Hello,

We fit out film stages for a group of rental houses and need a telescopic camera crane with a three-axis remote head, on a dolly with its own short track and ramps. We would take 12 a year, each set up for one stage. Our aim is about 90,000 euros apiece without camera.

The head carries up to 17 kg of camera and lens. The nose should reach 7 m from the boom's pivot and the lens 6.5 m above the floor. We need 6 m of powered telescoping at 2 m/s. Two people pan and tilt the boom by hand, 40 degrees up and down, so it has to stay balanced at every length. The head should stay upright by itself, within 1 degree. It needs endless pan, 30 degrees of roll each way and 180 degrees a second.

Sets are tight. Nothing may swing more than 2.0 m behind the pivot, and the assembled crane must roll through a doorway 1.25 m wide and 2.25 m high. One person should be able to raise the pivot by 350 mm during set-up. Loose weights must stay under 15 kg each, and the whole crane under 560 kg. It works on stages and on dry locations.

It must fit what our customers own:
- dolly track with rails at 622 mm centres and round 32 mm heads
- a Mitchell flat mount, 165 mm across with a 75 mm bore, between base and boom
- 3/8-16 UNC camera screws and 15 mm rods at 60 mm centres
- 75 ohm BNC video
- a 48 V battery (36 to 60 V), 3 kW at most

Crew at either end of the boom must be able to stop all powered motion.

Please send us a proposal.

Regards

The designer's answer:

**Reach without a long tail**

1. *Load cases.* The head comes to about 15 kg, so the nose carries 32 kg. Two cases govern: stopping the telescope at full tilt, and lifting the camera off an extended boom.

2. *Four moving stages of 1.7 m.* Three stages would need 2.0 m each for 6 m of travel. The balance weight runs one stage's travel along the fixed section, so the tail would grow from 1.73 to 2.03 m, over the limit. Four give 6.8 m, with 662 mm between front and tail rollers at full travel.

3. *A balance carriage.* With a fixed counterweight, 6 m of travel shifts 32 × 9.81 × 6 = 1.9 kN m, too much for hands. A carriage running the opposite way at a quarter of the nose's speed cancels it, at four kilograms per kilogram on the nose. Sixteen steel plates of 12.5 kg hang on it. Three tail slabs trim the rest.

4. *Aluminium boom.* Carbon fibre would be lighter, but the price aim at 12 a year favours sawn 6061-T6 profile. The cost is extra ballast. With all stages out, the first moving section sees about 3.8 kN m at its collar. Its top and bottom flats alone, 102 × 5 mm and 151 mm apart, carry that at 49 MPa. The last section's, 36 × 3 mm and 87 mm apart, see 64 MPa from 0.6 kN m; the alloy yields at 240 MPa.

5. *Rollers.* That moment over 662 mm gives 5.7 kN at the tail and 6.6 kN at the collar, or 3.3 kN on each of two rollers rated 11 kN. Eccentric bushes set the keeper rollers; slotted blocks set the side rollers.

**One motor for five moving masses**

6. *Belts, then ropes.* A motor on each stage would add mass that the carriage must balance several times over. One motor at the tail drives two AT10 belts, clamped to the carriage on one run and the first stage on the other. Steel ropes pass the motion on.
   - Speed: 3,000 rpm / 16 × 180 mm = 0.56 m/s, or 2.25 m/s at the nose.
   - Rated force: 3.2 N m × 16 / 28.65 mm = 1.8 kN, about 1.64 kN after losses.
   - Stopping in 100 mm takes 1.57 m/s² at the belt. With estimated stages of 18.5, 15.6, 12.6 and 8.7 kg and a 260 kg carriage, the reflected mass is 18.5 + 4 × 15.6 + 9 × 12.6 + 16 × 40.7 + 260 = 1,106 kg. That needs 1.7 kN of the 2 kN peak.
   - If one belt lets go, the other holds 260 × 9.81 × sin 47° = 1.9 kN. Its 16 clamped teeth bear 16 × 184 N = 2.9 kN.

**Free to the hand, safe when let go**

7. *Fulcrum.* The tilt axle lies 40 mm under the boom's middle, at the centre of mass. Levers clamp two cradle sectors between linings: 4 faces × 0.4 × 11 kN × 0.165 m = 2.9 kN m. A 17 kg camera taken off at full reach, with its centre 58 mm beyond the nose pivot, leaves 17 × 9.81 × 8.24 = 1,374 N m. For pan, two tapered bearings with about 62 mm of effective spread see 2.9 / 0.062 = 47 kN of their 70 kN static rating.

8. *Not tipping off the track.* Without track, head and camera, about 540 kg on half the gauge rights 540 × 9.81 × 0.311 = 1,650 N m. Lifting the camera off is safe: the margin on the rails is 1.2, and past it the tyres, 8 mm off a level floor, catch the dolly with up to 540 × 9.81 × 0.465 = 2,460 N m. Taking camera and head off together (32 × 9.81 × 8.18 = 2,570 N m) is not. Outriggers would block a tight set, so a solenoid pin releases the head only with the nose within 0.4 m of closed, where at most 32 × 9.81 × 1.785 = 560 N m remain.

9. *Column.* A 108 mm ram slides in a 130 mm tube braced by four struts. At 2.9 kN m the keyed ram sees about 76 MPa, a third of mild steel's yield. A Tr24 × 5 spindle holds by itself and lifts 406 mm through a 6:1 worm and a 24 mm ratchet. The price is 406 / 5 × 6 = 487 turns.

**An upright head at the end of it**

10. *Levelling.* Linkage rods cannot follow a telescope, so a motor turns a worm and a 38-tooth wheel: 14.5 × 38 × 0.4 = 220 N m peak. Stopping at 6.3 m/s² with the mass 0.6 m below the pivot takes 32 × 6.3 × 0.6 = 121 N m.

11. *Head axes.* Geared drives bring backlash, so each axis has a frameless motor of 3.2 N m, 9.4 N m peak. Slides balance the camera, which leaves inertia. At an assumed 0.2 m radius of gyration, 17 kg gives 0.68 kg m² and reaches 200 °/s about the tilt axis in 0.25 s; pan also swings the arms and takes longer. The roll bearings carry most: about 94 N m over 56 mm plus half the weight, or 1.8 kN of 5 kN.

12. *Cables and supply.* Tubes nest with gaps of 8 mm or less between their flats and the head cable is 11 mm thick, so both nose cables hang outside in clipped loops. Head power, CAN and video pass through a slip ring. Stop buttons on the nose, ahead of the front hoop, on the tail and on the hand unit (not drawn yet) share one contactor loop, which cuts all five drives.

**Making twelve a year**

- Boom, dolly beams and rails: sawn from profile, then routed, milled or drilled.
- Deck, tail plates, hanging weights and boxes: laser-cut, folded where needed. The tail slabs are sawn.
- Collars, tail blocks, yoke and nose: milled. Collars and tail blocks are cut from both ends, with the rollers' axle holes reamed across.
- Shafts, pan housing, head drive bodies and column rings: turned.
- Pan and roll shells: milled aluminium, which carries load and motor heat.
- Curved arm and side arm: sand-cast A356 round cores, with 4 mm walls and 2° draft, because both are hollow and bent.
- Head covers, belt cover and cable clips: sintered nylon, with no tooling.
- Bought: motors, gearboxes, worm set, belts, sheaves, bearings, wheels, encoders and servo drives.

**Assembly and service**

1. Join rails, ties and ramps. Build the dolly.
2. Build the column round its spindle, then tension the struts; each is a turnbuckle. Set the dolly on the track.
3. Fit the mount, pan bearings and yoke base.
4. Nest the sections with ropes and collars, and set the rollers.
5. Fit the cradle and tail drive. Thread the belts and clamp them to the first stage through a hatch.
6. Fit carriage, boxes, weights and guard rails; set the arm on the yoke base.
7. Add the nose and its stop button, then hang the head on the closed boom.
8. Add or take off trim plates with the boom closed and the tilt brakes on, then ease the brakes to check the balance.

Rope turnbuckles are turned by a pin through a 14 mm hole in the wall.

**Check against the brief**

The longer nose and the carbon boom named below are not in the model that follows; your answers on tilt and weight must be in hand before its release.

- 17 kg camera: met for belts, main rollers and brakes. The crane is trimmed for an 8 kg camera; the rated one needs eight more saddle plates and ten more tail plates from its kit. The side rollers are tight, at about 620 of 700 N when the extended boom is panned; how hard crews swing it is to be measured before release, and stronger rollers chosen if the load goes higher.
- Reach 7 m: met, 8.18 m. Lens height 6.5 m: met, 7.38 m.
- Telescoping 6 m at 2 m/s: travel met, 6.8 m; speed met by calculation. The drive could do 2.25 m/s from 36 V and 2.25 × 60 / 36 = 3.75 m/s from 60 V, but the controller caps it at 2 m/s, from which the nose stops in 4 × 0.5² / (2 × 1.57) = 0.32 m. So the slow-down sensors act 0.4 m before each end and leave 6.8 − 2 × 0.4 = 6.0 m at full speed; at 0.6 m they would leave only 5.6 m. Reaching 2 m/s within the first 0.4 m takes 1,106 × 0.5² / (2 × 0.1) = 1.4 kN of the 2 kN peak. Droop, bounce and the cap at 60 V are to be tested.
- Balance at every length: met by layout, to be trimmed on each crane. Stages and nose call for 18.5 + 2 × 15.6 + 3 × 12.6 + 4 × 40.7 = 250 kg of the estimated 260 kg carriage; saddle plates of 4.7 kg set it to within 2.4 kg, or 2.4 × 9.81 × 1.7 = 40 N m over the stroke.
- Tilt 40° each way with the head upright: partly missed. The axle turns 47° each way. Above 36° nose up, the head levels fully only with each stage 0.48 m out. Steep nose-down needs the column raised and the boom closed. A longer nose would help the closed boom upward, but adds ballast: do you need it? How much longer, and with how much ballast, is still to be worked out. Downward the floor is the limit: 7 × sin 40° = 4.5 m, from a pivot 2.1 m up.
- Upright within 1°: to be tested. The sensor resolves 0.1°; tilting faster than 30 °/s, or 30 × 36 / 48 = 22.5 °/s with the battery at 36 V, outruns the drive.
- Head: endless pan and 35° of roll, met. 180 °/s: to be tested against 200 °/s.
- Tail 2.0 m: met, 1.73 m.
- Doorway: met, 1.13 m over the push bar and 1.99 m high, or 2.07 m with the rated camera's plates.
- Pivot lift 350 mm by one person: met, 406 mm, slowly. Even all 655 kg would take only 655 × 9.81 × 0.005 / (2π × 6 × 0.18) = 4.7 N m at the ratchet, at 18 % efficiency.
- Loose weights under 15 kg: met for the plates that hang on the carriage, 12.5 kg. The three tail slabs weigh 19 kg each and stay bolted on.
- Crane under 560 kg: missed. The estimate is about 590 kg with track and an 8 kg camera, and about 655 kg with the rated camera and its plates, to be weighed. The aluminium boom and its ballast are the reason. Can your floors take that, or is a carbon boom worth its price? It would have to save 655 − 560 = 95 kg, over half of the moving stages' 55 kg and their ballast of 18.5 + 2 × 15.6 + 3 × 12.6 + 4 × 8.7 = 122 kg, and a lighter crane tips off its rails sooner: both are still to be calculated.
- 48 V battery: met by calculation. The converters take 36 to 60 V. At 36 V a telescope motor wound for 48 V would drop to about 3,000 × 36 / 48 = 2,250 rpm, or 1.7 m/s at the nose, so ours is wound for 3,000 rpm at 36 V. As 2 m/s takes 3,000 × 2 / 2.25 = 2,667 rpm, it needs 36 × 2,667 / 3,000 = 32 V, which leaves 4 V for the supply cable. This winding draws a third more current: the load on the 30 A servo drive and telescoping at 2 m/s from 36 V are to be tested.
- 3 kW: met for sustained draw, which the 40 A fuse limits to 2.4 kW at 60 V. Short peaks are to be tested.
- Dry locations: met; the boom has no seals and needs a cover in rain.
- Track, Mitchell mount, camera screws and BNC: met, with wheels at 622 mm grooved for 32 mm heads, a 165 mm mount with a 75 mm bore, 3/8-16 UNC and 75 ohm. The 15 mm rods are held by the camera, and pass 4.5 mm over the camera plate.
- Stopping from either end: met for telescope and nose, whose brakes close. The head's motors have no brakes and would coast once cut off, so their driver boards must short the windings; that is not in the model yet. The tail has a button. The front one stays on the fixed section, out of reach from an extended nose, so the nose carries its own, and two cores of the nose cable put it in the contactor loop.
- Price: not costed; the parts have to be priced against the 90,000 euros before release. Aluminium profile, untooled covers and bought drives serve it.

design.py (build123d, millimetres) builds the pieces and their assembly, and ends with product, the parts list, where each made piece names the folder of its shop programs. Its other words: bodies: what moves as one, the first standing still; joins: how the copies of a body hold; joints: a tree, each at 0 in the pose drawn; stops: copies that meet at the end of a range; loops: pins that close a linkage; couples: gears, screws, belts and cables; cables: drawn only; order: each copy with the way it comes from, and how far; show: about six seconds of the product at work; yearly: how many are made in a year; spec: the ratings, loads, sizes and flows of such a product; drives: what moves each axis; tools: tool points with their payload. Part 1 of 6:

FILE: design.py
"""Telescopic camera crane on its dolly and track, with a three-axis remote head."""
import math
from contextlib import contextmanager

from build123d import *


TILT, EXTENSION, HEAD_PAN, CAMERA_TILT = 3, 230, 25, 8
STROKE, LIFT, TILT_LIMIT, STEER = 1700, 406, 47, 15

# Track: standard dolly track, rail centres 622
GAUGE, RAIL_START, RAIL_END, RAIL_W, RAIL_H, RAIL_HEAD, RAIL_BORE = 622, -1465, 910, 30, 62, 32, 25
TIE_X, TIE_W, TIE_H, TIE_SCREW_Z = (-1375, -260, 400, 850), 36, 20, 12
RAMP_L, RAMP_TIE_X, RAMP_FLAT, RAMP_TOE, RAMP_BEVEL = 526, 250, 190, 11, 9
LATCH_X, LATCH_PITCH, LATCH_Z = (RAIL_START + 34, RAIL_END), 44, 17

# Dolly
AXLE_X, AXLE_W, AXLE_Z, AXLE_TOP, AXLE_END = 445, 60, 179, 229, 384
BEAM_Y, BEAM_W, BEAM_Z, BEAM_TOP, BEAM_WALL, BEAM_R, BEAM_X = 155, 60, 135, 235, 6, 3, (-572, 492)
DECK_X, DECK_T = (-170, 430), 12
DECK_TOP = BEAM_TOP + DECK_T
DECK_SCREW_X = (-140, 20, 180, 340)
KINGPIN_Y, HUB_Z, TYRE_Y, TYRE_D, TYRE_W = 360, 170, 465, 324, 100
KNUCKLE_FACE, KNUCKLE_TOP, LOCK_R, STEERING_ARM = 52, 246.6, 32, 100
TRACK_WHEEL_D, TRACK_WHEEL_W, TRACK_WHEEL_Z, TRUCK_HALF, TRUCK_FACE, TRUCK_SCREW_Y = 120, 46, 112, 85, 286, 250
WHEEL_BRAKE_R, TRUCK_T = 45, 50  # on each truck a knob presses on a wheel's flank: 400 N on each hold 700 N along the track
PUSH_X, PUSH_D, PUSH_Z, PUSH_HALF, RUNG_Z = 405, 35, 830, 560, 670
FOOT_X, FOOT_Y, FOOT_PIN, LUG_R, LUG_Z, STRUT_D = 433, 286, 36, 92, 1168, 30

# Column
COLUMN_D, COLUMN_WALL, COLUMN_TOP, BAND_Z, SCREW_RING_Z = 130, 6, 1253, 880, 815
RAM_D, RAM_WALL, RAM_Z, RAM_TOP, GUIDE_H = 108, 5, 420, 1282, 50
PLUG_H, POST_TOP, SPINDLE_Z, LIFT_NUT_L, LIFT_NUT_FLANGE, STOP_COLLAR = 55, 1215, 740, 36, 12, (38, 30)
CAP_GAP = 2  # fully down, the ram's cap stands so far over the clamp ring, and a collar on the spindle ends the travel
CLAMP_RING_TOP = RAM_TOP - CAP_GAP
KEY_W, KEY_H, KEY_L, KEY_R, KEY_SEAT = 10, 8, 22, 51.3, 10.04  # DIN 6885; the pan brake's 220 N m press its flank with 83 MPa
CAP_TOP, JACK_H, JACK_OFFSET, JACK_TURN, MOUNT_Z, MOUNT_TOP = 1296, 48, 36, 245, 1364, 1382
MITCHELL_D, MITCHELL_BORE, MITCHELL_THREAD, MITCHELL_PITCH = 165, 75, 73, 3.175  # Mitchell flat mount
MITCHELL_KEY, NUT_WINDOW, NUT_WINDOW_H, NUT_WINDOW_TURN = 10, 62, 22, 135  # the window through which a tommy bar turns the mount's nut is on the far side

# Fulcrum
PAN_Z, PAN_TOP, YOKE_BASE_Z, YOKE_Z, FULCRUM_Z = 1398, 1474, 1406, 1428, 1695
AXLE_DROP = 40  # the tilt axle lies so far under the boom's middle, at the centre of mass of all that tilts
ENCODER_H, BRAKE_SPACER = 15, 6  # a tilt brake's handle swings 4 clear of the encoder
YOKE_Y, YOKE_T, YOKE_W = 88, 22, 95
PAN_DRUM_R, PAN_COLLAR_R, PAN_COLLAR_H, PAN_ANCHOR_Y, PAN_LEVER = 50.5, 68, 15, 74, (-60, -70)
CRADLE_HALF, CRADLE_T, CRADLE_TOP, SECTOR_R, BRAKE_R, STOP_BUSH_D = 110, 12, 60, 185, 165, 30
STOP_ANGLE = TILT_LIMIT + math.degrees(math.asin((YOKE_W + STOP_BUSH_D) / 2 / BRAKE_R))

# Boom, about its middle over the tilt axle, with x toward the tail: width, depth, side wall, and top and bottom wall of each section
SECTIONS = ((148, 182, 5, 5), (122, 156, 3, 5), (100, 134, 3, 5), (78, 112, 3, 5), (56, 90, 3, 3))
GAP, EAVE, FIRST_MOUTH, STAGGER, TIP_OUT = 8, (10, 22), -985, 104, 58
TUBE_L = (2387, 2430, 2430, 2430, 2384)
MOUTH = [FIRST_MOUTH - n * (STAGGER + EXTENSION) for n in range(4)]
MOUTH.append(MOUTH[3] - TIP_OUT - EXTENSION)
TAIL_X = FIRST_MOUTH + TUBE_L[0]
COLLAR_FRONT, COLLAR_SLEEVE, TAIL_SPIGOT, TAIL_BODY, ROLLER_X = 34, 30, 30, 36, 18
ROLLER_D, ROLLER_W, STRIP_START, INNER_STRIP_START, STRIP_L, STRIP_T = 24, 15, 32, 460, 1900, 1
KEEPER_PLAY, BUSH_D, BUSH_THROW, COLLAR_BUSH_L, TAIL_BUSH_L = 0.1, 12, 1, 25, 10  # the rollers that the load lifts off are set to the tube by eccentric bushes
SIDE_ROLLER_D, SIDE_ROLLER_W, SIDE_ROLLER_OUT, SIDE_SCREW_OUT, SIDE_SCREW_HALF, SIDE_FOOT = 19, 12, 12.5, 13, 17, 8
COLLAR_SIDE_Z, TAIL_SIDE_Z, FIRST_TAIL_RECESS = (26, 26, 26, -7), (None, 26, 26, 26, 20), 12
SHEAVE_X, SHEAVE_Z, SHEAVE_R, SHEAVE_LEAN, CARRIER_HALF = 70, -12, 22, 10, 30
ANCHOR_X, HITCH_X = 135, 160
ROPE_RISE, ROPE_OUT = SHEAVE_R * math.cos(math.radians(SHEAVE_LEAN)), SHEAVE_R * math.sin(math.radians(SHEAVE_LEAN))

# Telescope drive: AT10 belts on 18-tooth pulleys
PULLEY_TEETH, PULLEY_R, BELT_PITCH, BELT_W, BELT_Y, TRANSFER_W, BELT_T, TOOTH_H = 18, 27.7, 10, 25, 18.5, 32, 2, 2.5  # two main belts side by side
PULLEYS_HALF, GUARD_GAP = BELT_Y + BELT_W / 2 + 2, 4.2  # from the pulley guard to the belts' teeth
BELT_Z = SECTIONS[1][1] / 2 + 0.03
PULLEY_Z, DRIVE_X, IDLER_X, TRANSFER_DROP, TRANSFER_Y, GEARBOX_RATIO = BELT_Z + BELT_T + PULLEY_R, 1470, -660, 190, -110, 16
GEARBOX_L, MOTOR_L, SHAFT_D, SHAFT_STEP, MAIN_KEY_L = 92, 175, 25, 55, 56
IDLER_RISE, IDLER_LEAD, IDLER_FLANGE, IDLER_AXLE_D, IDLER_Y = 1.7, 50, 0.5, 17, PULLEYS_HALF + 9  # the idlers' flanges pass 3.2 over the first section, and the belts 1.7
IDLER_Z = PULLEY_Z + IDLER_RISE
MAIN_BELT_L = 2 * (DRIVE_X - IDLER_X) + PULLEY_TEETH * BELT_PITCH
# A tooth bears 184 N, so the 16 of a clamp bear 2.9 kN on each belt. With 2.4 kN of pretension, at full tilt, stopping with 32 kg at the nose, each pulls with 2.2 kN.
# Should one let go, the other holds the 1.9 kN of the carriage alone.
CLAMP_TEETH, CLAMP_W, CLAMP_T, CLAMP_X, END_CLAMP_T, END_CLAMP_X = 16, 68, 7, 90, 10, (-120, 40)
CLAMP_L, STOP_PAD, HATCH_X, HATCH_L = CLAMP_TEETH * BELT_PITCH, (25, 9, 6.5), 1008, 192
TAIL_PLATE_X, TAIL_BACK, TAIL_BOTTOM, TAIL_TOP, PLATE_T = 1335, 1528, -137, 140, 12

# Carriage and weights
CARRIAGE_X, SADDLE_HALF, SADDLE_Y, SADDLE_T, SADDLE_BOTTOM = -175, 110, 165, 10, -60
SADDLE_Z = PULLEY_Z + PULLEY_R + BELT_T + 0.03
WAY_X, WAY_Y, WAY_W, WAY_T, WAY_SCREW_Y, WAY_SCREWS, WAY_PITCH = (-540, 1421), 69, 40, 8, 56, 23, 84
SLOW_DOWN, BUFFER_D, BUFFER_L, BUFFER_Y, BUFFER_BLOCK = 100, 18, 25, 80, (12, 24)  # from 2 m/s at the nose the drive stops in 80
CHEEK_Y, CHEEK_T, FOLLOWER_X, FOLLOWER_D, FOLLOWER_STUD = 89.5, 22, 78, 22, (11, 12)
WEIGHT_W, WEIGHT_Z, WEIGHT_T, WEIGHTS, PIN_X, PIN_Z, PIN_D, KEEPER_Z, WEIGHT_KNOB_Z = 230, (-210, 168), 20, 8, 44, 120, 28, 44, 99
WEIGHT_STUD = WEIGHTS * WEIGHT_T + 15
# The carriage weighs as much as the four stages, each counted by its travel (1, 2, 3 and 4 times); the tail weights then balance the arm at every length
TAIL_WEIGHT, TAIL_WEIGHTS, TAIL_WEIGHT_X = (240, 255, 40), 3, 1425
TRIM_PLATE, TRIM_SCREWS = (200, 150, 20), [(s * 70, s * 50) for s in (-1, 1)]
TAIL_TRIM_X, TAIL_TRIM_T, TAIL_TRIMS = (-120, 75), 5, 2  # about the tail weights' middle; the plates end ahead of the hoop, so that their pile can grow

# Guard rails and boxes
GUARD_D, GUARD_WALL, GUARD_R, GUARD_Y, GUARD_Z, GUARD_END = 30, 3, 60, 365, -15, 1582  # the weights pass with a finger's gap of 25
BRACKET_T, SLEEVE_D = 7, 12
HOOP_X, HOOP_Y, HOOP_TOP, HOOP_BOTTOM, CROSS_X = (-672, 1525), 220, 212, -280, 1555
UPPER_X, UPPER_Z, TOP_RAIL_Y, HANDLE_Y, TAIL_REACH = (-585, 1515), 200, 138, 130, 1730
HEAD_CABLE, NOSE_CABLE = 11, 7  # across
BOX_L, BOX_W, BOX_H, BOX_T, BOX_X, BOX_DROP = 505, 156, 62, 2, (515, 1040), (13, 28)

# Nose, about its pivot
NOSE_AHEAD, NOSE_DROP, NOSE_R, NOSE_HALF, NOSE_SPIGOT = 30, 75, 44, 20, 24
MODULE, WHEEL_TEETH, WHEEL_W, WORM_D, NOSE_MOTOR_L = 2, 38, 22, 23, 143
WORM_Z, WORM_LEAD = (MODULE * WHEEL_TEETH + WORM_D) / 2, math.pi * MODULE
HANGER_BOTTOM, NECK_LOCK_Z, NECK_TOP, BELL_TOP, NOSE_LEAD_Z, LEVEL_Z = -134, -102, -62, -206, 88, -86
RING_NUT_TOP, SOCKET_FACE = -168, 34
LOCK_STUD, LOCK_HOLE_D, LOCK_HOLE_L = 40, 12.2, 25  # the knob's stud crosses the neck, and its tip clamps it in the drill's cone in the far wall
LOCK_TIP_X = LOCK_HOLE_L - 16 + 0.3 * (LOCK_HOLE_D - 0.8 * 12)
HEAD_PLUG_Z = (HANGER_BOTTOM + RING_NUT_TOP) / 2
HEAD_CATCH_Z, NOSE_SOCKET_X, NOSE_DRIVE, NOSE_DRIVE_AT = -120, -4, (70, 28, 20), (110, 7)
# Nose up beyond STEEP, the controller keeps each stage STEEP_EXTENSION out, where the plumb head clears the collars up to the tilt stop.
# Until the boom is out so far, it levels no further than STEEP, and the head's own axes keep the camera on its aim.
STEEP, STEEP_EXTENSION = 36, 480

# Head, about the nose pivot with x toward its back
PAN_DRIVE_Z, ROLL_Z, ROLL_X, TILT_X, FRAME_Y, FRAME_FAR = -310, -686, 328, -58, 100, 115
DRIVE_D, DRIVE_L, FLANGE_FACE, SHELL_FRONT, BOARD_Z = 108, 42, 8, 6, -53.6
HEAD_BEAM_X, HEAD_BEAM_Z, ARM_FOOT_Z, SIDE_ARM_Y = (76, 312), PAN_DRIVE_Z - 24, -612, -140
DRAFT, CAST_WALL, CAST_STOCK, CLAMP_GAP = 2, 4, 2.5, 0.3
FRAME_W, FRAME_T, FRAME_Z, FRAME_BAR, ROD_Z, ROD_Y = 70, 8, (-137, 205), 14, -101, 30  # 15 mm camera rods at 60 centres
# The slides that balance a camera: the curved arm along the beam, the plate's bar up and down, the plate across it, and the camera along the plate
ARM_SLIDE, HEIGHT_SLIDE, SIDE_SLIDE, CAMERA_SLIDE = (-35, 10), 20, (0, 50), (-20, 60)

X, Y, Z = Vector(1, 0, 0), Vector(0, 1, 0), Vector(0, 0, 1)
ABOVE, BELOW = (Align.CENTER, Align.CENTER, Align.MIN), (Align.CENTER, Align.CENTER, Align.MAX)
BOTH, HALF_TURN, HERE = (-1, 1), Rot(0, 0, 180), Location()
CLEARANCE = {3: 3.4, 4: 4.5, 5: 5.5, 6: 6.6, 8: 9, 10: 11, 12: 13.5}
CLINCH = {4: (5.4, 7.9), 5: (6.4, 8.7)}  # hole and body of a self-clinching nut
CORE = {3: 2.5, 4: 3.3, 5: 4.2, 6: 5, 8: 6.8, 10: 8.5, 12: 10.3, 16: 14}


# ---------------------------------------------------------------- features
def spots(way, *points):
    """Places on a face, with z along its outward normal and y up: a hole goes in there, and a screw's head bears there."""
    return [Location(Plane(origin=p, x_dir=X if abs(way.Z) > 0.5 else Z.cross(way), z_dir=way)) for p in points]


def ring_of(count, r, z, start=0, way=Z):
    return [Rot(0, 0, start + 360 * k / count) * spots(way, (r, 0, z))[0] for k in range(count)]


def under(places, depth):
    return [p * Pos(0, 0, -depth) for p in places]


def behind(places, depth):
    """The far ends of through holes, facing the other way."""
    return [p * Rot(180, 0, 0) for p in under(places, depth)]


def within(frame, places):
    return [f * p for f in (frame if isinstance(frame, list) else [frame]) for p in places]


def both_sides(places):
    return within([HERE, HALF_TURN], places)


def drilled(places, d, depth, point=False):
    with Locations(*places):
        Cylinder(d / 2, depth, align=BELOW, mode=Mode.SUBTRACT)
    if point:
        with Locations(*behind(places, depth)):
            Cone(d / 2, 0, 0.3 * d, align=ABOVE, mode=Mode.SUBTRACT)


def cleared(places, m, depth, sunk=False, below=0):
    """Clearance holes for screws of size m, plain or countersunk; below: how far the head lies under the face."""
    drilled(places, CLEARANCE[m], depth)
    if sunk:
        with Locations(*places):
            Cone(0.42 * m, 1.12 * m + below, 0.7 * m + below, align=BELOW, mode=Mode.SUBTRACT)


def tapped(places, m, depth, blind=False):
    drilled(places, m, depth)
    if blind:
        drilled(places, CORE[m], depth + 2 * (m - CORE[m]), point=True)


def turned(*profile, mode=Mode.ADD, at=HERE):
    """A body of revolution about z from (radius, z) corners."""
    add(at * Solid.revolve(Face(Wire.make_polygon([(r, 0, z) for r, z in profile])), 360, Axis.Z), mode=mode)


def block(x, y, z, r=0, along=Axis.Z, mode=Mode.ADD):
    """A box between the given (from, to) pairs, its edges along one axis rounded."""
    solid = Solid.make_box(*(abs(b - a) for a, b in (x, y, z)), Plane(origin=(min(x), min(y), min(z))))
    add(solid.fillet(r, solid.edges().filter_by(along)) if r else solid, mode=mode)


def span(half, middle=0):
    return middle - half, middle + half


def side_plane(y):
    """Sketch in x and z; a positive extrusion goes toward -y."""
    return Plane.XZ.offset(-y)


# ---------------------------------------------------------------- hole patterns
TIE_SCREWS = spots(Y, *((x, RAIL_W / 2, TIE_SCREW_Z) for x in (-9, 9)))
LATCH_SCREWS = spots(Y, *((s * LATCH_PITCH / 2, RAIL_W / 2, LATCH_Z) for s in BOTH))
AXLE_SCREWS = spots(Z, *((0, s * BEAM_Y, BEAM_TOP) for s in BOTH))
DECK_SCREWS = spots(Z, *((x, s * BEAM_Y, DECK_TOP) for x in DECK_SCREW_X for s in BOTH))
TRUCK_SCREWS = spots(Z, *((x, TRUCK_SCREW_Y, AXLE_TOP) for x in (-16, 16)))
TRUCK_AXLES = spots(Y, *((s * TRUCK_HALF, TRUCK_FACE, TRACK_WHEEL_Z) for s in BOTH))
WHEEL_BRAKE = spots(-Y, (TRUCK_HALF - WHEEL_BRAKE_R, TRUCK_FACE - TRUCK_T, TRACK_WHEEL_Z))
FOOT_BOLTS = spots(-Z, *((AXLE_X - FOOT_X, s * FOOT_Y, AXLE_Z) for s in BOTH))
ARM_SCREWS = [(s * 14, 40) for s in BOTH]
PUSH_FOOT_SCREWS = spots(Y, (0, PUSH_D / 2, 28), (0, PUSH_D / 2, 52))
PLUG_BOLTS = ring_of(4, 42, BEAM_TOP, 45, -Z)
COLUMN_FOOT_SCREWS = ring_of(4, COLUMN_D / 2, DECK_TOP + 12, 30, X) + ring_of(4, COLUMN_D / 2, DECK_TOP + 40, 75, X)
POST_SCREWS = ring_of(2, 25, DECK_TOP + PLUG_H + 15, 0, X) + ring_of(2, 25, POST_TOP - 15, 0, X)
BAND_SCREWS = ring_of(6, 84, BAND_Z, 0, X)
COLUMN_RING_SCREWS = ring_of(10, COLUMN_D / 2, SCREW_RING_Z, 4, X)
MOUTH_SCREWS = ring_of(4, 73, COLUMN_TOP - 12, 0, X)
RAM_LOCKS = ring_of(2, 80, CLAMP_RING_TOP - 10, 150, X)
KEY_SCREW = ring_of(1, 80, CLAMP_RING_TOP - KEY_L / 2, 0, X)
STOP_COLLAR_TOP = POST_TOP - LIFT_NUT_L - LIFT
STOP_COLLAR_PIN = ring_of(1, STOP_COLLAR[0] / 2, STOP_COLLAR_TOP - STOP_COLLAR[1] / 2, 0, X)
STOP_COLLARS = [HERE, Pos(0, 0, STOP_COLLAR_TOP + POST_TOP + LIFT_NUT_FLANGE) * Rot(180, 0, 0)]  # one under the nut, and one turned over on its flange
GUIDE_SCREWS = ring_of(3, COLUMN_D / 2 - COLUMN_WALL - 0.7, RAM_Z + GUIDE_H / 2, 30, X)
JACK_SCREWS = spots(Z, *((a * 24, b * 26, CAP_TOP + JACK_H - 14) for a in BOTH for b in BOTH))
MOUNT_SCREWS = ring_of(4, 60, MOUNT_TOP)
MOUNT_KEY = spots(Z, (43, 0, MOUNT_TOP))
SPINDLE_TOP = CAP_TOP + 37.5
STRUT_AZIMUTH = math.degrees(math.atan2(FOOT_Y, FOOT_X))
STRUT_TURNS = [Rot(0, 0, a) for a in (STRUT_AZIMUTH, 180 - STRUT_AZIMUTH, 180 + STRUT_AZIMUTH, -STRUT_AZIMUTH)]
STRUT_FOOT, STRUT_HEAD = Vector(math.hypot(FOOT_X, FOOT_Y), 0, AXLE_TOP + FOOT_PIN), Vector(LUG_R, 0, LUG_Z)
STRUT_L = round((STRUT_HEAD - STRUT_FOOT).length) - 80
STRAPS = ((-220,), (), (), (-220, 370))  # on each strut, from its middle
LUG_SCREWS = spots(X, *((COLUMN_D / 2 + 8, 0, s * 28) for s in BOTH))
YOKE_BASE_SCREWS = spots(Z, *((a * 28, b * 48, YOKE_Z) for a in BOTH for b in BOTH))
PAN_COLLAR_Z = MOUNT_TOP + 0.5
PAN_BRAKE = spots(-X, (*PAN_LEVER, PAN_COLLAR_Z + PAN_COLLAR_H / 2))
PUCK_SCREWS = ring_of(3, 37.5, 0, 90)
YOKE_BOLTS = spots(-Z, *((x, YOKE_Y + YOKE_T / 2, YOKE_BASE_Z) for x in (-32, 0, 32)))
CRADLE_Y = SECTIONS[0][0] / 2
FRICTION_T = YOKE_Y - CRADLE_Y - CRADLE_T
CRADLE_SCREWS = spots(Y, *((s * 92, CRADLE_Y + CRADLE_T, z) for s in BOTH for z in (-60, -5, 45)))
SOLE_SCREWS = spots(Y, *((x, CRADLE_Y + CRADLE_T, -SECTIONS[0][1] / 2 - 7) for x in (-85, -30, 30, 85)))
TILT_STOPS = spots(Y, *((s * BRAKE_R * math.sin(math.radians(STOP_ANGLE)), CRADLE_Y + CRADLE_T, -AXLE_DROP - BRAKE_R * math.cos(math.radians(STOP_ANGLE))) for s in BOTH))
WAY_BOLTS = spots(Z, *((WAY_X[0] + 55 + WAY_PITCH * k, 0, SECTIONS[0][1] / 2 + WAY_T) for k in range(WAY_SCREWS)))
CARRIAGE_ENDS = (CARRIAGE_X - EXTENSION, CARRIAGE_X - EXTENSION + STROKE)
WAY_STOP_X = [x + s * (FOLLOWER_X + FOLLOWER_D / 2 + BUFFER_L + BUFFER_BLOCK[0] / 2) for x, s in zip(CARRIAGE_ENDS, BOTH)]
BUFFER_SCREW_Y = (WAY_SCREW_Y, WAY_SCREW_Y + 12)
IDLER_BLOCK_SCREWS, IDLER_FOOT, IDLER_GUARD_H = [(x, IDLER_Y) for x in (-34, 26, 40)], 7, 32
CLAMP_SCREWS = [(x, 0) for x in (-60, -30, 0, 30, 60)]
END_STOP_X = MOUTH[1] + TUBE_L[1] + EXTENSION - STROKE - CLAMP_X - CLAMP_L / 2 - STOP_PAD[0] - 4
HATCH_SCREWS = [(HATCH_X + a * (HATCH_L / 2 + 7), b * 24) for a in BOTH for b in BOTH]
LIMIT_X, LIMIT_Y = [x + s * (SADDLE_HALF - SLOW_DOWN) for x, s in zip(CARRIAGE_ENDS, BOTH)], 42
CHEEK_BOLTS = [(x, CHEEK_Y + CHEEK_T / 2) for x in (-90, -20, 20, 90)]
TAIL_SIDE_SCREWS = [(TAIL_PLATE_X + x, z) for x in (15, 48) for z in (-65, -15, 40)]
TAIL_EDGE_SCREWS = [(TAIL_X + 6, -70), (TAIL_X + 6, 40), (TAIL_PLATE_X + 25, TAIL_BOTTOM + 6), (TAIL_BACK - 12, TAIL_BOTTOM + 6)]
TAIL_BACK_SCREWS = spots(X, *((TAIL_BACK + PLATE_T, s * (CRADLE_Y + 6), z) for s in BOTH for z in (-105, 25, 115)))
TAIL_STOP = spots(X, (TAIL_BACK + 5, 0, 60))
CROSS_SCREWS = spots(X, *((CROSS_X + GUARD_D / 2, s * 55, GUARD_Z) for s in BOTH))
TAIL_FRONT, GEARBOX_SLIDE, GEARBOX_SEAT = DRIVE_X - 44, 3, 5.5
PULLEY_GUARD_SCREWS = spots(-X, *((TAIL_FRONT - 3, s * (CRADLE_Y + 6), PULLEY_Z) for s in BOTH))
GEARBOX_SCREWS, MOTOR_SCREWS = ring_of(4, 35, 0, 45), ring_of(4, 46, -10, 45, -Z)
BEARING_CAP_SCREWS = ring_of(3, 26.5, 0, 30)
BELT_COVER_SCREWS = [(s * 41, PULLEY_Z - TRANSFER_DROP / 2 + z) for s, z in ((-1, -35), (1, 35))]
TAIL_WEIGHT_BOLTS = spots(-Z, *((a * 55, b * 50, -TAIL_WEIGHT[2]) for a in BOTH for b in BOTH))
TAIL_TRIM_SCREWS = spots(-Z, *((x, 0, -TAIL_WEIGHT[2]) for x in (-90, 45)))
BRACKET_SCREWS = ring_of(6, 27, BRACKET_T)
BOX_HANGERS = [(a * 215, b * 22) for a in BOTH for b in BOTH]
BOX_POSTS = [(a * 238, b * 62) for a in BOTH for b in BOTH]
# unit: length, width, height, place in its box
DRIVE_UNITS = {"Servo drive": (170, 110, 42, (90, 0)), "Contactor": (56, 44, 50, (-75, 38)), "Brake resistor": (90, 36, 20, (-65, -40)), "Fuse holder": (60, 26, 28, (-165, 48))}
CONTROL_UNITS = {"Head converter": (110, 70, 32, (130, 25)), "Logic converter": (76, 44, 24, (20, 45)), "Fuse block": (70, 36, 20, (20, -2))}
CONTROL_BOARD, CONTROL_BOARD_AT = (120, 84), (-110, 15)
CONTROL_BOARD_HOLES = [(a * 55, b * 37) for a in (-1, 0, 1) for b in BOTH]
SOCKET_X, FAR_SOCKET_X, LAMP_X, INLET_X, LINK_X, SWITCH_X, VIDEO_X = (-218, -180, -90, 10, 205), (222, 195, 60, -20, -205), -205, -140, -20, -132, -42
# fitting: its bush and its nut
FITTINGS = {"Gland": (16, "Gland nut"), "Socket": (16, "Socket nut"), "Power socket": (20, "Power socket nut"), "Video socket": (12, "Video socket nut"), "Main switch": (16, "Socket nut"), "Pilot lamp": (16, "Socket nut")}
PLUG_OUTLET = (48, 0, 40)
FRONT_STOP = spots(Y, (-768, CRADLE_Y, GUARD_Z))[0]  # ahead of the front hoop, where the weights never come
FRONT_STOP_SCREWS = spots(Z, *((0, s * 40, 3) for s in BOTH))
CONTROL_PLUGS = {"supply": (52, -20), "link": (28, 35), "encoders": (-14, 35), "hand unit": (53, 18), "nose": (-37, 35), "head": (-53, 18)}
DRIVER_BOARD, DRIVER_HOLES = (26, 96), ring_of(3, 42, 1.6, -90)
DRIVER_PLUGS = {"in": (-14, -34), "out": (14, -34), "motor": (0, 42), "encoder": (-36, 0), "camera": (-41.8, 0), "sensor": (37, -17)}
SUPPLY_PLUG = Pos(70, -158, DECK_TOP) * Rot(0, 0, 180)
NOSE_CHEEK_SCREWS = [(12, 105), (-18, 72), (17, 36), (-22, 36)]
NOSE_TUBE_SCREWS = [(12, -29), (12, 15)]
WHEEL_PIN_D, WHEEL_PIN_Z = 8, -26  # 8.5 kN in double shear at the peak torque
DRIVE_SCREWS, FLANGE_SCREWS, DRIVE_CAP_SCREWS = ring_of(6, 42, SHELL_FRONT), ring_of(6, 27, FLANGE_FACE, 30), ring_of(4, 51, -DRIVE_L - 4, 45, -Z)
MOTOR_LEAD_PORT = ring_of(1, 42, -DRIVE_L - 4, 270, -Z)
GYRO_SCREWS = ring_of(2, 27, 0, 30, -Z)
END_RING_SCREWS, BOARD_SCREWS = ring_of(3, 16.5, -50, 0, -Z), ring_of(3, 42, BOARD_Z, 90, -Z)
ARM_FOOT_T = 12
ARM_FOOT_SCREWS = spots(Z, *((364 + a * 33, b * 33, ARM_FOOT_Z + ARM_FOOT_T) for a in BOTH for b in BOTH))
ARM_TOP_SCREWS = spots(Z, *((x, s * 21, HEAD_BEAM_Z + 31) for x in (182, 303) for s in BOTH))
HEAD_BEAM_BOLTS = (92, 122, 200)
FRAME_SCREWS = [(s * 22, z) for s in BOTH for z in (FRAME_Z[0] + FRAME_BAR / 2, FRAME_Z[1] - FRAME_BAR / 2)]
PLATE_SCREWS = spots(-Z, *((a * 20, b * 22, FRAME_Z[0]) for a in BOTH for b in BOTH))
STAY_SCREWS = spots(Z, *((a * 20, b * 22, FRAME_Z[1] + 12) for a in BOTH for b in BOTH))
CAMERA_SCREWS = spots(-Z, *((x, 0, FRAME_Z[0] + FRAME_BAR) for x in (85, 135)))
CAMERA_X, CAMERA_Y = -20, 40  # as set for this camera, which also balances the side arm about the roll axis
STAY_TOP, STAY_LEAN, STAY_L = (-80, 109, FRAME_Z[1] + 8), 22, 415


# ---------------------------------------------------------------- standard parts
def hex_socket(m, top, depth):
    with Locations((0, 0, top)):
        add(Solid.extrude(Face(Wire.make_polygon([Vector(0.45 * m, 0).rotate(Axis.Z, 60 * k) for k in range(6)])), -Z * depth), mode=Mode.SUBTRACT)


def shank(m, length):
    return (0, -length), (0.4 * m, -length), (m / 2, 0.1 * m - length)


def hexagon(across, z0, z1, mode=Mode.ADD):
    add(Solid.extrude(Face(Wire.make_polygon([Vector(across / math.sqrt(3), 0, z0).rotate(Axis.Z, 60 * k) for k in range(6)])), Z * (z1 - z0)), mode=mode)


def make_cap_screw(m, length):
    r = {3: 5.5, 4: 7, 5: 8.5, 6: 10, 8: 13, 10: 16, 12: 18}[m] / 2
    with BuildPart() as p:
        turned(*shank(m, length), (m / 2, 0), (r, 0), (r, 0.9 * m), (0.9 * r, m), (0, m))
        hex_socket(m, m, 0.55 * m)
    return p.part


def make_button_screw(m, length):
    r = {3: 5.7, 4: 7.6, 5: 9.5, 6: 10.5, 8: 14}[m] / 2
    with BuildPart() as p:
        turned(*shank(m, length), (m / 2, 0), (r, 0), (r, 0.08 * m), (0.9 * r, 0.22 * m), (0.42 * m, 0.55 * m), (0, 0.55 * m))
        hex_socket(0.75 * m, 0.55 * m, 0.33 * m)
    return p.part


def make_sunk_screw(m, length):
    with BuildPart() as p:
        turned(*shank(m, length), (m / 2, -0.62 * m), (1.12 * m, 0), (0, 0))
        hex_socket(0.75 * m, 0, 0.44 * m)
    return p.part


def make_set_screw(m, length):
    with BuildPart() as p:
        turned(*shank(m, length), (m / 2, 0), (0, 0))
        hex_socket(0.6 * m, 0, 0.45 * m)
    return p.part


def make_lock_nut(m):
    across, high, top = {6: (10, 5.2, 7), 8: (13, 6.8, 9.2), 12: (18, 10.8, 14.4)}[m]
    with BuildPart() as p:
        hexagon(across, 0, high)
        turned((0, high), (0.47 * across, high), (0.4 * across, top), (0, top))
        Hole(m / 2)
    return p.part


def make_thin_nut():
    with BuildPart() as p:
        hexagon(16, 0, 5)
        Hole(5)
    return p.part


def make_ring(bore, outside, high):
    """Washers, spacers, inserts and bearing rings."""
    with BuildPart() as p:
        turned((bore / 2, 0), (outside / 2, 0), (outside / 2, high), (bore / 2, high))
    return p.part


def make_inner_ring(bore, outside, wide):
    return make_ring(bore, round(bore + 0.32 * (outside - bore), 1), wide)


def make_outer_ring(bore, outside, wide):
    split, lip = round(bore + 0.32 * (outside - bore), 1) / 2 + 0.04, outside / 2 - 0.16 * (outside - bore)
    with BuildPart() as p:
        turned((split, 0.3), (lip, 0.3), (lip, 0), (outside / 2, 0), (outside / 2, wide), (lip, wide), (lip, wide - 0.3), (split, wide - 0.3))
    return p.part


def make_clinch_nut(m):
    hole, body = CLINCH[m]
    with BuildPart() as p:
        turned((m / 2, -0.9), (hole / 2, -0.9), (hole / 2, 0), (body / 2, 0), (body / 2, 2), (m / 2, 2))
    return p.part


def make_grommet(hole, long):
    with BuildPart() as p:
        r = hole / 2
        turned((r - 1.2, -long), (r - 0.3, -long), (r + 0.1, 1 - long), (r + 0.1, 0), (r + 1, 0), (r + 1, 1), (r - 1.2, 1))
    return p.part


def make_dowel(d, length):
    with BuildPart() as p:
        turned((0, 0), (0.4 * d, 0), (d / 2, 0.1 * d), (d / 2, length - 0.1 * d), (0.4 * d, length), (0, length))
    return p.part


def make_knob(m, length, across, high):
    """A star knob with its stud."""
    with BuildPart() as p:
        turned(*shank(m, length), (m / 2, 0), (0.9 * m, 0), (0.9 * m, 0.35 * high), (across / 2, 0.55 * high), (across / 2, 0.88 * high), (0.4 * across, high), (0, high))
        drilled(ring_of(6, 0.57 * across, high), 0.3 * across, 0.7 * high)
    return p.part


def make_clamp_lever(m, length, reach):
    with BuildPart() as p:
        turned(*shank(m, length), (m / 2, 0), (7, 0), (7, 14), (10, 16), (10, 28), (0, 28))
        block(span(6), (-reach, 0), (20, 28), 5)
    return p.part


def make_flat_lever(m, reach):
    """With a tapped hub."""
    with BuildPart() as p:
        turned((m / 2, 0), (12, 0), (12, 8), (16, 9), (16, 22), (m / 2, 22))
        block(span(10), (-reach, -12), (13, 22), 8)
    return p.part


def make_coach_bolt(m, length):
    with BuildPart() as p:
        turned(*shank(m, length), (m / 2, 0), (1.25 * m, 0), (1.25 * m, 1), (0.85 * m, 5), (0, 7))
        block(span(m / 2), span(m / 2), (-8, 0))
    return p.part


def make_tube_cap(d, wall):
    """Its ribs are drawn as the tube folds them."""
    with BuildPart() as p:
        r = d / 2 - wall
        turned((0, -12), (r - 0.5, -12), (r + 0.04, -9), (r - 0.5, -9), (r - 0.5, -6), (r + 0.04, -3), (r - 0.5, -3), (r - 0.5, 0), (d / 2, 0), (d / 2, 2), (d / 2 - 3, 4), (0, 4))
    return p.part


def make_buffer(d, high):
    """Rubber buffer with an M6 stud."""
    with BuildPart() as p:
        turned(*shank(6, 8), (3, 0), (d / 2, 0), (d / 2, high - 1), (d / 2 - 1, high), (0, high))
    return p.part


def pipe(d, wall, z0, z1):
    turned((d / 2 - wall, z0), (d / 2, z0), (d / 2, z1), (d / 2 - wall, z1))


# ---------------------------------------------------------------- track
def make_rail():
    with BuildPart() as p:
        with BuildSketch(Plane.YZ.offset(RAIL_START)):
            Polygon((-RAIL_W / 2, 0), (RAIL_W / 2, 0), (RAIL_W / 2, 30), (9, 36), (-9, 36), (-RAIL_W / 2, 30), align=None)
            with Locations((0, RAIL_H - RAIL_HEAD / 2)):
                Circle(RAIL_HEAD / 2)
                Circle(RAIL_BORE / 2, mode=Mode.SUBTRACT)
            with Locations((0, 15.5)):
                RectangleRounded(RAIL_W - 8, 23, 2, mode=Mode.SUBTRACT)
        extrude(amount=RAIL_END - RAIL_START)
        cleared(within([Pos(x, 0, 0) for x in TIE_X], TIE_SCREWS), 6, RAIL_W)
        tapped([s for s in within([Pos(x, 0, 0) for x in LATCH_X], both_sides(LATCH_SCREWS)) if s.position.X < RAIL_END], 4, 5)
    return p.part


def make_tie():
    with BuildPart() as p:
        Box(TIE_W, GAUGE - RAIL_W, TIE_H, align=ABOVE)
        tapped(both_sides(within(Pos(0, GAUGE / 2 - RAIL_W, 0), TIE_SCREWS)), 6, 18, blind=True)
    return p.part


def make_rail_spigot():
    with BuildPart() as p:
        turned((0, -40), (12, -40), (12.45, -39), (12.45, 0), (7.95, 0), (7.95, 14), (5, 22), (0, 22))
    return p.part


def make_ramp():
    top = RAIL_H - 1  # the grooved wheels ride 1 higher on its bevelled crown than on the rail's round head
    with BuildPart() as p:
        with BuildSketch(side_plane(RAIL_W / 2)):
            with BuildLine():
                Polyline((RAMP_FLAT, top), (0, top), (0, 0), (RAMP_L, 0), (RAMP_L, RAMP_TOE))
                TangentArc((RAMP_FLAT, top), (RAMP_L, RAMP_TOE), tangent=(1, 0))
            make_face()
        extrude(amount=RAIL_W)
        chamfer([e for e in p.edges() if e.length > RAIL_H and e.center().Z > RAMP_TOE], RAMP_BEVEL)
        cleared(within(Pos(RAMP_TIE_X, 0, 0), TIE_SCREWS), 6, RAIL_W)
        tapped([s for s in both_sides(LATCH_SCREWS) if s.position.X > 0], 4, 8, blind=True)
        drilled(spots(-X, (0, 0, RAIL_H - RAIL_HEAD / 2)), 16, 24, point=True)
    return p.part


def make_rail_latch():
    """An over-centre latch, drawn shut and as one body"""
    with BuildPart() as p:
        block(span(29), (RAIL_W / 2, RAIL_W / 2 + 2), span(9, LATCH_Z), 4, Axis.Y)
        block(span(15), (RAIL_W / 2 + 2, RAIL_W / 2 + 10), span(6, LATCH_Z), 3)
        cleared(under(LATCH_SCREWS, -2), 4, 2)
    return p.part


# ---------------------------------------------------------------- dolly
def make_side_beam():
    with BuildPart() as p:
        block(BEAM_X, span(BEAM_W / 2), (BEAM_Z, BEAM_TOP), BEAM_R, Axis.X)
        block(BEAM_X, span(BEAM_W / 2 - BEAM_WALL), (BEAM_Z + BEAM_WALL, AXLE_TOP), mode=Mode.SUBTRACT)
        for s in BOTH:
            block(span(AXLE_W / 2 + 0.3, s * AXLE_X), span(BEAM_W), (AXLE_Z - 0.6, AXLE_TOP), 4.5, Axis.Y, Mode.SUBTRACT)
        cleared(spots(Z, *((s * AXLE_X, 0, BEAM_TOP) for s in BOTH)), 12, BEAM_WALL)
        tapped(spots(Z, *((x, 0, BEAM_TOP) for x in DECK_SCREW_X)), 6, BEAM_WALL)
    return p.part


def make_beam_plug(wide, high, wall):
    with BuildPart() as p:
        block(span(wide / 2), span(high / 2), (0, 3), 2)
        block(span(wide / 2 - wall), span(high / 2 - wall), (-12, 0))
        block(span(wide / 2 - wall - 2), span(high / 2 - wall - 2), (-12, 0), mode=Mode.SUBTRACT)
    return p.part


def make_axle_bar():
    """The front one; turned end for end it is the rear one."""
    with BuildPart() as p:
        block(span(AXLE_W / 2), span(AXLE_END), (AXLE_Z, AXLE_TOP), 5, Axis.Y)
        tapped(under(AXLE_SCREWS, BEAM_WALL), 12, 22, blind=True)
        cleared(both_sides(TRUCK_SCREWS), 10, AXLE_TOP - AXLE_Z)
        cleared(FOOT_BOLTS, 10, AXLE_TOP - AXLE_Z, sunk=True)
        drilled(both_sides(spots(Z, (0, KINGPIN_Y, AXLE_TOP))), 20, AXLE_TOP - AXLE_Z)
        tapped(both_sides(spots(Z, (0, KINGPIN_Y - LOCK_R, AXLE_TOP))), 8, 16, blind=True)
    return p.part


def make_deck():
    with BuildPart() as p:
        block(DECK_X, span(BEAM_Y + BEAM_W / 2), (BEAM_TOP, DECK_TOP), 12)
        block(span(13, DECK_X[0] + 45), span(105), (BEAM_TOP, DECK_TOP), 12.5, mode=Mode.SUBTRACT)
        cleared(DECK_SCREWS, 6, DECK_T, sunk=True)
        cleared(PLUG_BOLTS, 10, DECK_T)
        tapped(spots(Z, *((PUSH_X, s * BEAM_Y, DECK_TOP) for s in BOTH)), 10, DECK_T)
    return p.part


def make_truck():
    with BuildPart() as p:
        with BuildSketch(side_plane(TRUCK_FACE)) as s:
            with Locations((0, TRACK_WHEEL_Z)):
                SlotCenterToCenter(2 * TRUCK_HALF, 40)
            Polygon((-70, TRACK_WHEEL_Z), (70, TRACK_WHEEL_Z), (70, TRACK_WHEEL_Z + 20), (AXLE_W / 2, AXLE_Z), (-AXLE_W / 2, AXLE_Z), (-70, TRACK_WHEEL_Z + 20), align=None)
            fillet([v for v in s.vertices() if abs(abs(v.X) - 70) < 0.1], 12)
        extrude(amount=TRUCK_T)
        for s in BOTH:
            block((s * 58, s * 120), (TRUCK_FACE - TRUCK_T, TRUCK_FACE - 22), (0, AXLE_Z), mode=Mode.SUBTRACT)
        tapped(WHEEL_BRAKE, 12, TRUCK_T)
        cleared(behind(WHEEL_BRAKE, TRUCK_T), 12, TRUCK_T / 2)
        cleared(TRUCK_AXLES, 12, 22)
        tapped(under(TRUCK_SCREWS, AXLE_TOP - AXLE_Z), 10, 23, blind=True)
    return p.part


def make_track_wheel():
    with BuildPart() as p:
        r, w = TRACK_WHEEL_D / 2, TRACK_WHEEL_W / 2
        turned((26, -12), (30, -12), (30, -w + 2), (34, -w), (r - 5, -w), (r, 5 - w), (r, w - 5), (r - 5, w), (34, w), (30, w - 2), (30, 12), (26, 12))
        Torus(TRACK_WHEEL_Z - RAIL_H + RAIL_HEAD / 2 + 0.5, RAIL_HEAD / 2 + 0.5, mode=Mode.SUBTRACT)
    return p.part


def make_track_wheel_core():
    with BuildPart() as p:
        w = GAUGE / 2 - TRUCK_FACE
        turned((6.1, -w), (11, -w), (11, -19), (29.5, -19), (29.5, -12.05), (25.95, -12.05), (25.95, 12.05), (29.5, 12.05), (29.5, 19), (11, 19), (11, 16), (6.1, 16))
    return p.part


def make_kingpin_bush():
    with BuildPart() as p:
        turned((8.03, -20), (10.02, -20), (10.02, 0), (13, 0), (13, 1.5), (8.03, 1.5))
    return p.part


def make_knuckle():
    """About its kingpin, with y outward."""
    low = AXLE_Z - 2
    with BuildPart() as p:
        with BuildSketch(Plane.YZ.offset(-25)) as s:
            Polygon((-44, KNUCKLE_TOP), (-44, AXLE_TOP + 1.6), (36, AXLE_TOP + 1.6), (36, low), (-20, low), (-20, low - 16), (14, low - 16), (28, HUB_Z - 22), (KNUCKLE_FACE, HUB_Z - 22), (KNUCKLE_FACE, KNUCKLE_TOP), align=None)
            fillet([v for v in s.vertices() if v.X in (36, 14)], 6.5)
        extrude(amount=50)
        with BuildSketch(Plane.XY.offset(KNUCKLE_TOP)):
            SlotArc(Edge.make_circle(LOCK_R, Plane.XY, 270 - STEER, 270 + STEER), 8.2)
        extrude(amount=-20, mode=Mode.SUBTRACT)
        drilled(spots(Z, (0, 0, KNUCKLE_TOP)), 16, 100)
        tapped(spots(Z, *((x, y, KNUCKLE_TOP) for x, y in ARM_SCREWS)), 6, 14, blind=True)
        tapped(spots(Y, (0, KNUCKLE_FACE, HUB_Z)), 12, 24, blind=True)
    return p.part


def make_steering_arm():
    with BuildPart() as p:
        with BuildSketch() as s:
            Polygon((-25, -13), (STEERING_ARM + 13, -13), (STEERING_ARM + 13, 13), (25, 51), (-25, 51), align=None)
            fillet(s.vertices(), 8)
        extrude(amount=4, both=True)
        cleared(spots(Z, *((x, y, 4) for x, y in ARM_SCREWS)), 6, 8)
        tapped(spots(Z, (STEERING_ARM, 0, 4)), 8, 8)
    return p.part


def make_tie_rod():
    with BuildPart() as p:
        with BuildSketch():
            SlotCenterToCenter(2 * KINGPIN_Y, 26, rotation=90)
        extrude(amount=8)
        drilled(both_sides(spots(Z, (0, KINGPIN_Y, 8))), 10, 8)
    return p.part


def make_shoulder_screw():
    with BuildPart() as p:
        turned(*shank(8, 8), (4, 0), (4.97, 0), (4.97, 8.3), (8, 8.3), (8, 15), (0, 15))
        hex_socket(7, 15, 4)
    return p.part


def make_stub_axle():
    with BuildPart() as p:
        turned((0, -20), (5, -20), (6, -19), (6, -4), (4.8, -4), (4.8, 0), (16, 0), (16, 12), (9.98, 12), (9.98, 78), (9.2, 79), (0, 79))
        for s in BOTH:
            block((s * 13.5, s * 20), span(20), (0, 12), mode=Mode.SUBTRACT)
        tapped(spots(Z, (0, 0, 79)), 8, 18, blind=True)
    return p.part


def make_wheel_race():
    """The inner rings and spacer of the wheel's two ball bearings, about the wheel's middle."""
    with BuildPart() as p:
        turned((10, -41), (16, -41), (16, -35.05), (13.95, -35.05), (13.95, 21.05), (16, 21.05), (16, 27), (10, 27))
    return p.part


def make_rim():
    with BuildPart() as p:
        turned((14, -35), (24, -35), (24, -3), (48, -3), (48, -34), (60, -40), (60, -43), (65, -43), (65, -38), (52, -32), (52, 32), (65, 38), (65, 43), (60, 43), (60, 40), (48, 34), (48, 14), (36, 8), (24, 8), (24, 21), (14, 21))
        for place in ring_of(4, 37, 8, 45):
            with Locations(place):
                Cylinder(5, 9, align=ABOVE)
    return p.part


def make_tyre():
    r, w, blocks = TYRE_D / 2 - 5, TYRE_W / 2, 34
    with BuildPart() as p:
        with BuildSketch(Plane.XZ):
            with BuildLine():
                Polyline((65, -38), (52, -32), (52, 32), (65, 38))
                ThreePointArc((65, 38), (100, w - 1), (136, 42))
                ThreePointArc((136, 42), (r, 0), (136, -42))
                ThreePointArc((136, -42), (100, 1 - w), (65, -38))
            make_face()
        revolve(axis=Axis.Z)
        crown = 52.5
        add([Rot(0, 0, 360 * (k + row % 2 / 2) / blocks) * Pos(r - crown, 0, 0) * Rot(0, 16 * row, 0) * Pos(crown + 1, 0, 0) * Rot(45, 0, 0) * Solid.make_box(7, 15, 15, Plane(origin=(-3.5, -7.5, -7.5)))
             for row in range(-3, 4) for k in range(blocks)])
    return p.part


def make_saddle(d, wall):
    """Plugs a tube's end and seats it on a crossing tube of the same size, whose axis is x."""
    with BuildPart() as p:
        turned((4, -d / 4), (d / 2, -d / 4), (d / 2, -d / 2 - 5), (d / 2 - wall - 0.05, -d / 2 - 5), (d / 2 - wall - 0.05, -d / 2 - 24), (d / 2 - wall - 1, -d / 2 - 25), (4, -d / 2 - 25))
        Cylinder(d / 2, d + 2, rotation=(0, 90, 0), mode=Mode.SUBTRACT)
    return p.part


def sleeve_length(d, wall):
    """From a tube's crown to its far wall."""
    return math.floor(20 * (d / 2 + math.sqrt((d / 2 - wall) ** 2 - SLEEVE_D ** 2 / 4))) / 20

def sleeved(d, way, *points):
    """Holes for an M8 screw across a tube, at points of its axis; the one toward way takes the sleeve."""
    places = under(spots(way, *points), -d / 2)
    cleared(places, 8, d)
    drilled(places, SLEEVE_D + 0.1, d / 2)


def saddle_reach(d):
    return d / 2 + 5


def make_push_foot():
    with BuildPart() as p:
        turned((5.5, 0), (22, 0), (22, 6), (PUSH_D / 2 - 2.1, 6), (PUSH_D / 2 - 2.1, 69), (PUSH_D / 2 - 3, 70), (5.5, 70))
        tapped(PUSH_FOOT_SCREWS, 6, PUSH_D / 2)
    return p.part


def make_push_upright():
    with BuildPart() as p:
        pipe(PUSH_D, 2, 6, PUSH_Z - DECK_TOP - saddle_reach(PUSH_D))
        cleared(PUSH_FOOT_SCREWS, 6, 4)
        sleeved(PUSH_D, Y, (0, 0, RUNG_Z - DECK_TOP))
    return p.part


def make_push_rung():
    with BuildPart() as p:
        pipe(PUSH_D, 2, *span(BEAM_Y - saddle_reach(PUSH_D)))
    return p.part


def make_push_bar():
    with BuildPart() as p:
        pipe(PUSH_D, 2, *span(PUSH_HALF))
        sleeved(PUSH_D, Y, *((0, 0, s * BEAM_Y) for s in BOTH))
    return p.part


# ---------------------------------------------------------------- column and struts
def make_column_foot():
    r, top = COLUMN_D / 2 - COLUMN_WALL - 0.15, DECK_TOP + PLUG_H
    with BuildPart() as p:
        turned((10, DECK_TOP), (r, DECK_TOP), (r, top - 1), (r - 1, top), (19.9, top), (19.9, top + 29), (19, top + 30), (10, top + 30))
        tapped(under(PLUG_BOLTS, DECK_T), 10, 22, blind=True)
        tapped(under(COLUMN_FOOT_SCREWS, COLUMN_WALL + 0.15), 6, 12, blind=True)
        tapped(POST_SCREWS[:2], 6, 25)
    return p.part


def make_column_tube():
    """Honed cylinder tube, its bore H8 as bought."""
    with BuildPart() as p:
        pipe(COLUMN_D, COLUMN_WALL, DECK_TOP, COLUMN_TOP)
        cleared(COLUMN_FOOT_SCREWS, 6, 8)
        tapped(under(BAND_SCREWS, 18) + within([t * Pos(0, 0, LUG_Z) for t in STRUT_TURNS], under(LUG_SCREWS, 7)), 6, 10)
        tapped(under(MOUTH_SCREWS, 7), 6, 10)
        tapped(COLUMN_RING_SCREWS, 6, 10)
    return p.part


def make_column_band():
    with BuildPart() as p:
        r = COLUMN_D / 2 + 0.2
        turned((r, BAND_Z - 12), (82, BAND_Z - 12), (84, BAND_Z - 10), (84, BAND_Z + 10), (82, BAND_Z + 12), (r, BAND_Z + 12))
        cleared(BAND_SCREWS, 6, 22)
    return p.part


def make_nut_post():
    with BuildPart() as p:
        pipe(50, 5, DECK_TOP + PLUG_H, POST_TOP)
        cleared(POST_SCREWS, 6, 8)
    return p.part


def make_lift_nut():
    with BuildPart() as p:
        turned((12.05, POST_TOP - LIFT_NUT_L), (19.9, POST_TOP - LIFT_NUT_L), (19.9, POST_TOP), (28, POST_TOP), (28, POST_TOP + LIFT_NUT_FLANGE), (12.05, POST_TOP + LIFT_NUT_FLANGE))
        tapped(under(POST_SCREWS[2:], 5), 6, 6.5)
    return p.part


def make_lift_spindle():
    with BuildPart() as p:
        turned((0, SPINDLE_Z), (12, SPINDLE_Z), (12, CAP_TOP + 2.05), (8, CAP_TOP + 2.05), (8, SPINDLE_TOP), (0, SPINDLE_TOP))
        block((6.5, 9), span(9), (CAP_TOP + 2.05, SPINDLE_TOP), mode=Mode.SUBTRACT)
        tapped(spots(Z, (0, 0, SPINDLE_TOP)), 6, 14)
        drilled(within(STOP_COLLARS, STOP_COLLAR_PIN), 10, STOP_COLLAR[0])
    return p.part


def make_stop_collar():
    """One is pinned on each plain end of the spindle, and meets the nut at the opposite end of the lift. A ratchet's 20 N m put 27 kN on it: 170 MPa of shear in the pin."""
    r, low = STOP_COLLAR[0] / 2, STOP_COLLAR_TOP - STOP_COLLAR[1]
    with BuildPart() as p:
        turned((12.05, low), (r - 1, low), (r, low + 1), (r, STOP_COLLAR_TOP), (12.55, STOP_COLLAR_TOP), (12.05, STOP_COLLAR_TOP - 0.5))
        drilled(STOP_COLLAR_PIN, 10, 2 * r)
    return p.part


def make_ram():
    """Ground piston tube, f7 as bought. Its keyway runs right through, so that no end of it meets the key."""
    with BuildPart() as p:
        pipe(RAM_D, RAM_WALL, RAM_Z, RAM_TOP)
        block((KEY_R - 0.3, RAM_D), span(KEY_W / 2 + 0.04), (RAM_Z, RAM_TOP), mode=Mode.SUBTRACT)
        tapped(GUIDE_SCREWS, 5, 12)
    return p.part


def make_ram_key():
    with BuildPart() as p:
        block((KEY_R, KEY_R + KEY_H), span(KEY_W / 2), (CLAMP_RING_TOP - KEY_L, CLAMP_RING_TOP))
        tapped(under(KEY_SCREW, 80 - KEY_R - KEY_H), 4, KEY_H)
    return p.part


def make_ram_guide():
    with BuildPart() as p:
        r = COLUMN_D / 2 - COLUMN_WALL - 0.15
        turned((RAM_D / 2 + 0.05, RAM_Z), (r - 1, RAM_Z), (r, RAM_Z + 1), (r, RAM_Z + GUIDE_H), (RAM_D / 2 + 0.05, RAM_Z + GUIDE_H))
        cleared(GUIDE_SCREWS, 5, 6)
        for place in GUIDE_SCREWS:
            turned((0, -5.6), (6.6, 1), (0, 1), at=place, mode=Mode.SUBTRACT)
    return p.part


def make_mouth_bush():
    with BuildPart() as p:
        r, bore = COLUMN_D / 2 - COLUMN_WALL - 0.05, RAM_D / 2 + 0.12
        turned((bore, COLUMN_TOP - 45), (r - 1, COLUMN_TOP - 45), (r, COLUMN_TOP - 44), (r, COLUMN_TOP), (64, COLUMN_TOP), (64, COLUMN_TOP + 5), (bore, COLUMN_TOP + 5))
    return p.part


def make_clamp_ring():
    with BuildPart() as p:
        r = COLUMN_D / 2 + 0.2
        turned((r, COLUMN_TOP - 24), (73, COLUMN_TOP - 24), (73, COLUMN_TOP), (80, COLUMN_TOP), (80, CLAMP_RING_TOP), (RAM_D / 2 + 0.5, CLAMP_RING_TOP), (RAM_D / 2 + 0.5, COLUMN_TOP + 5), (r, COLUMN_TOP + 5))
        cleared(MOUTH_SCREWS, 6, 10)
        tapped(RAM_LOCKS, 8, 28)
        block((0, KEY_R + KEY_H), span(KEY_SEAT / 2), (CLAMP_RING_TOP - KEY_L, CLAMP_RING_TOP), mode=Mode.SUBTRACT)
        cleared(KEY_SCREW, 4, 28)
    return p.part
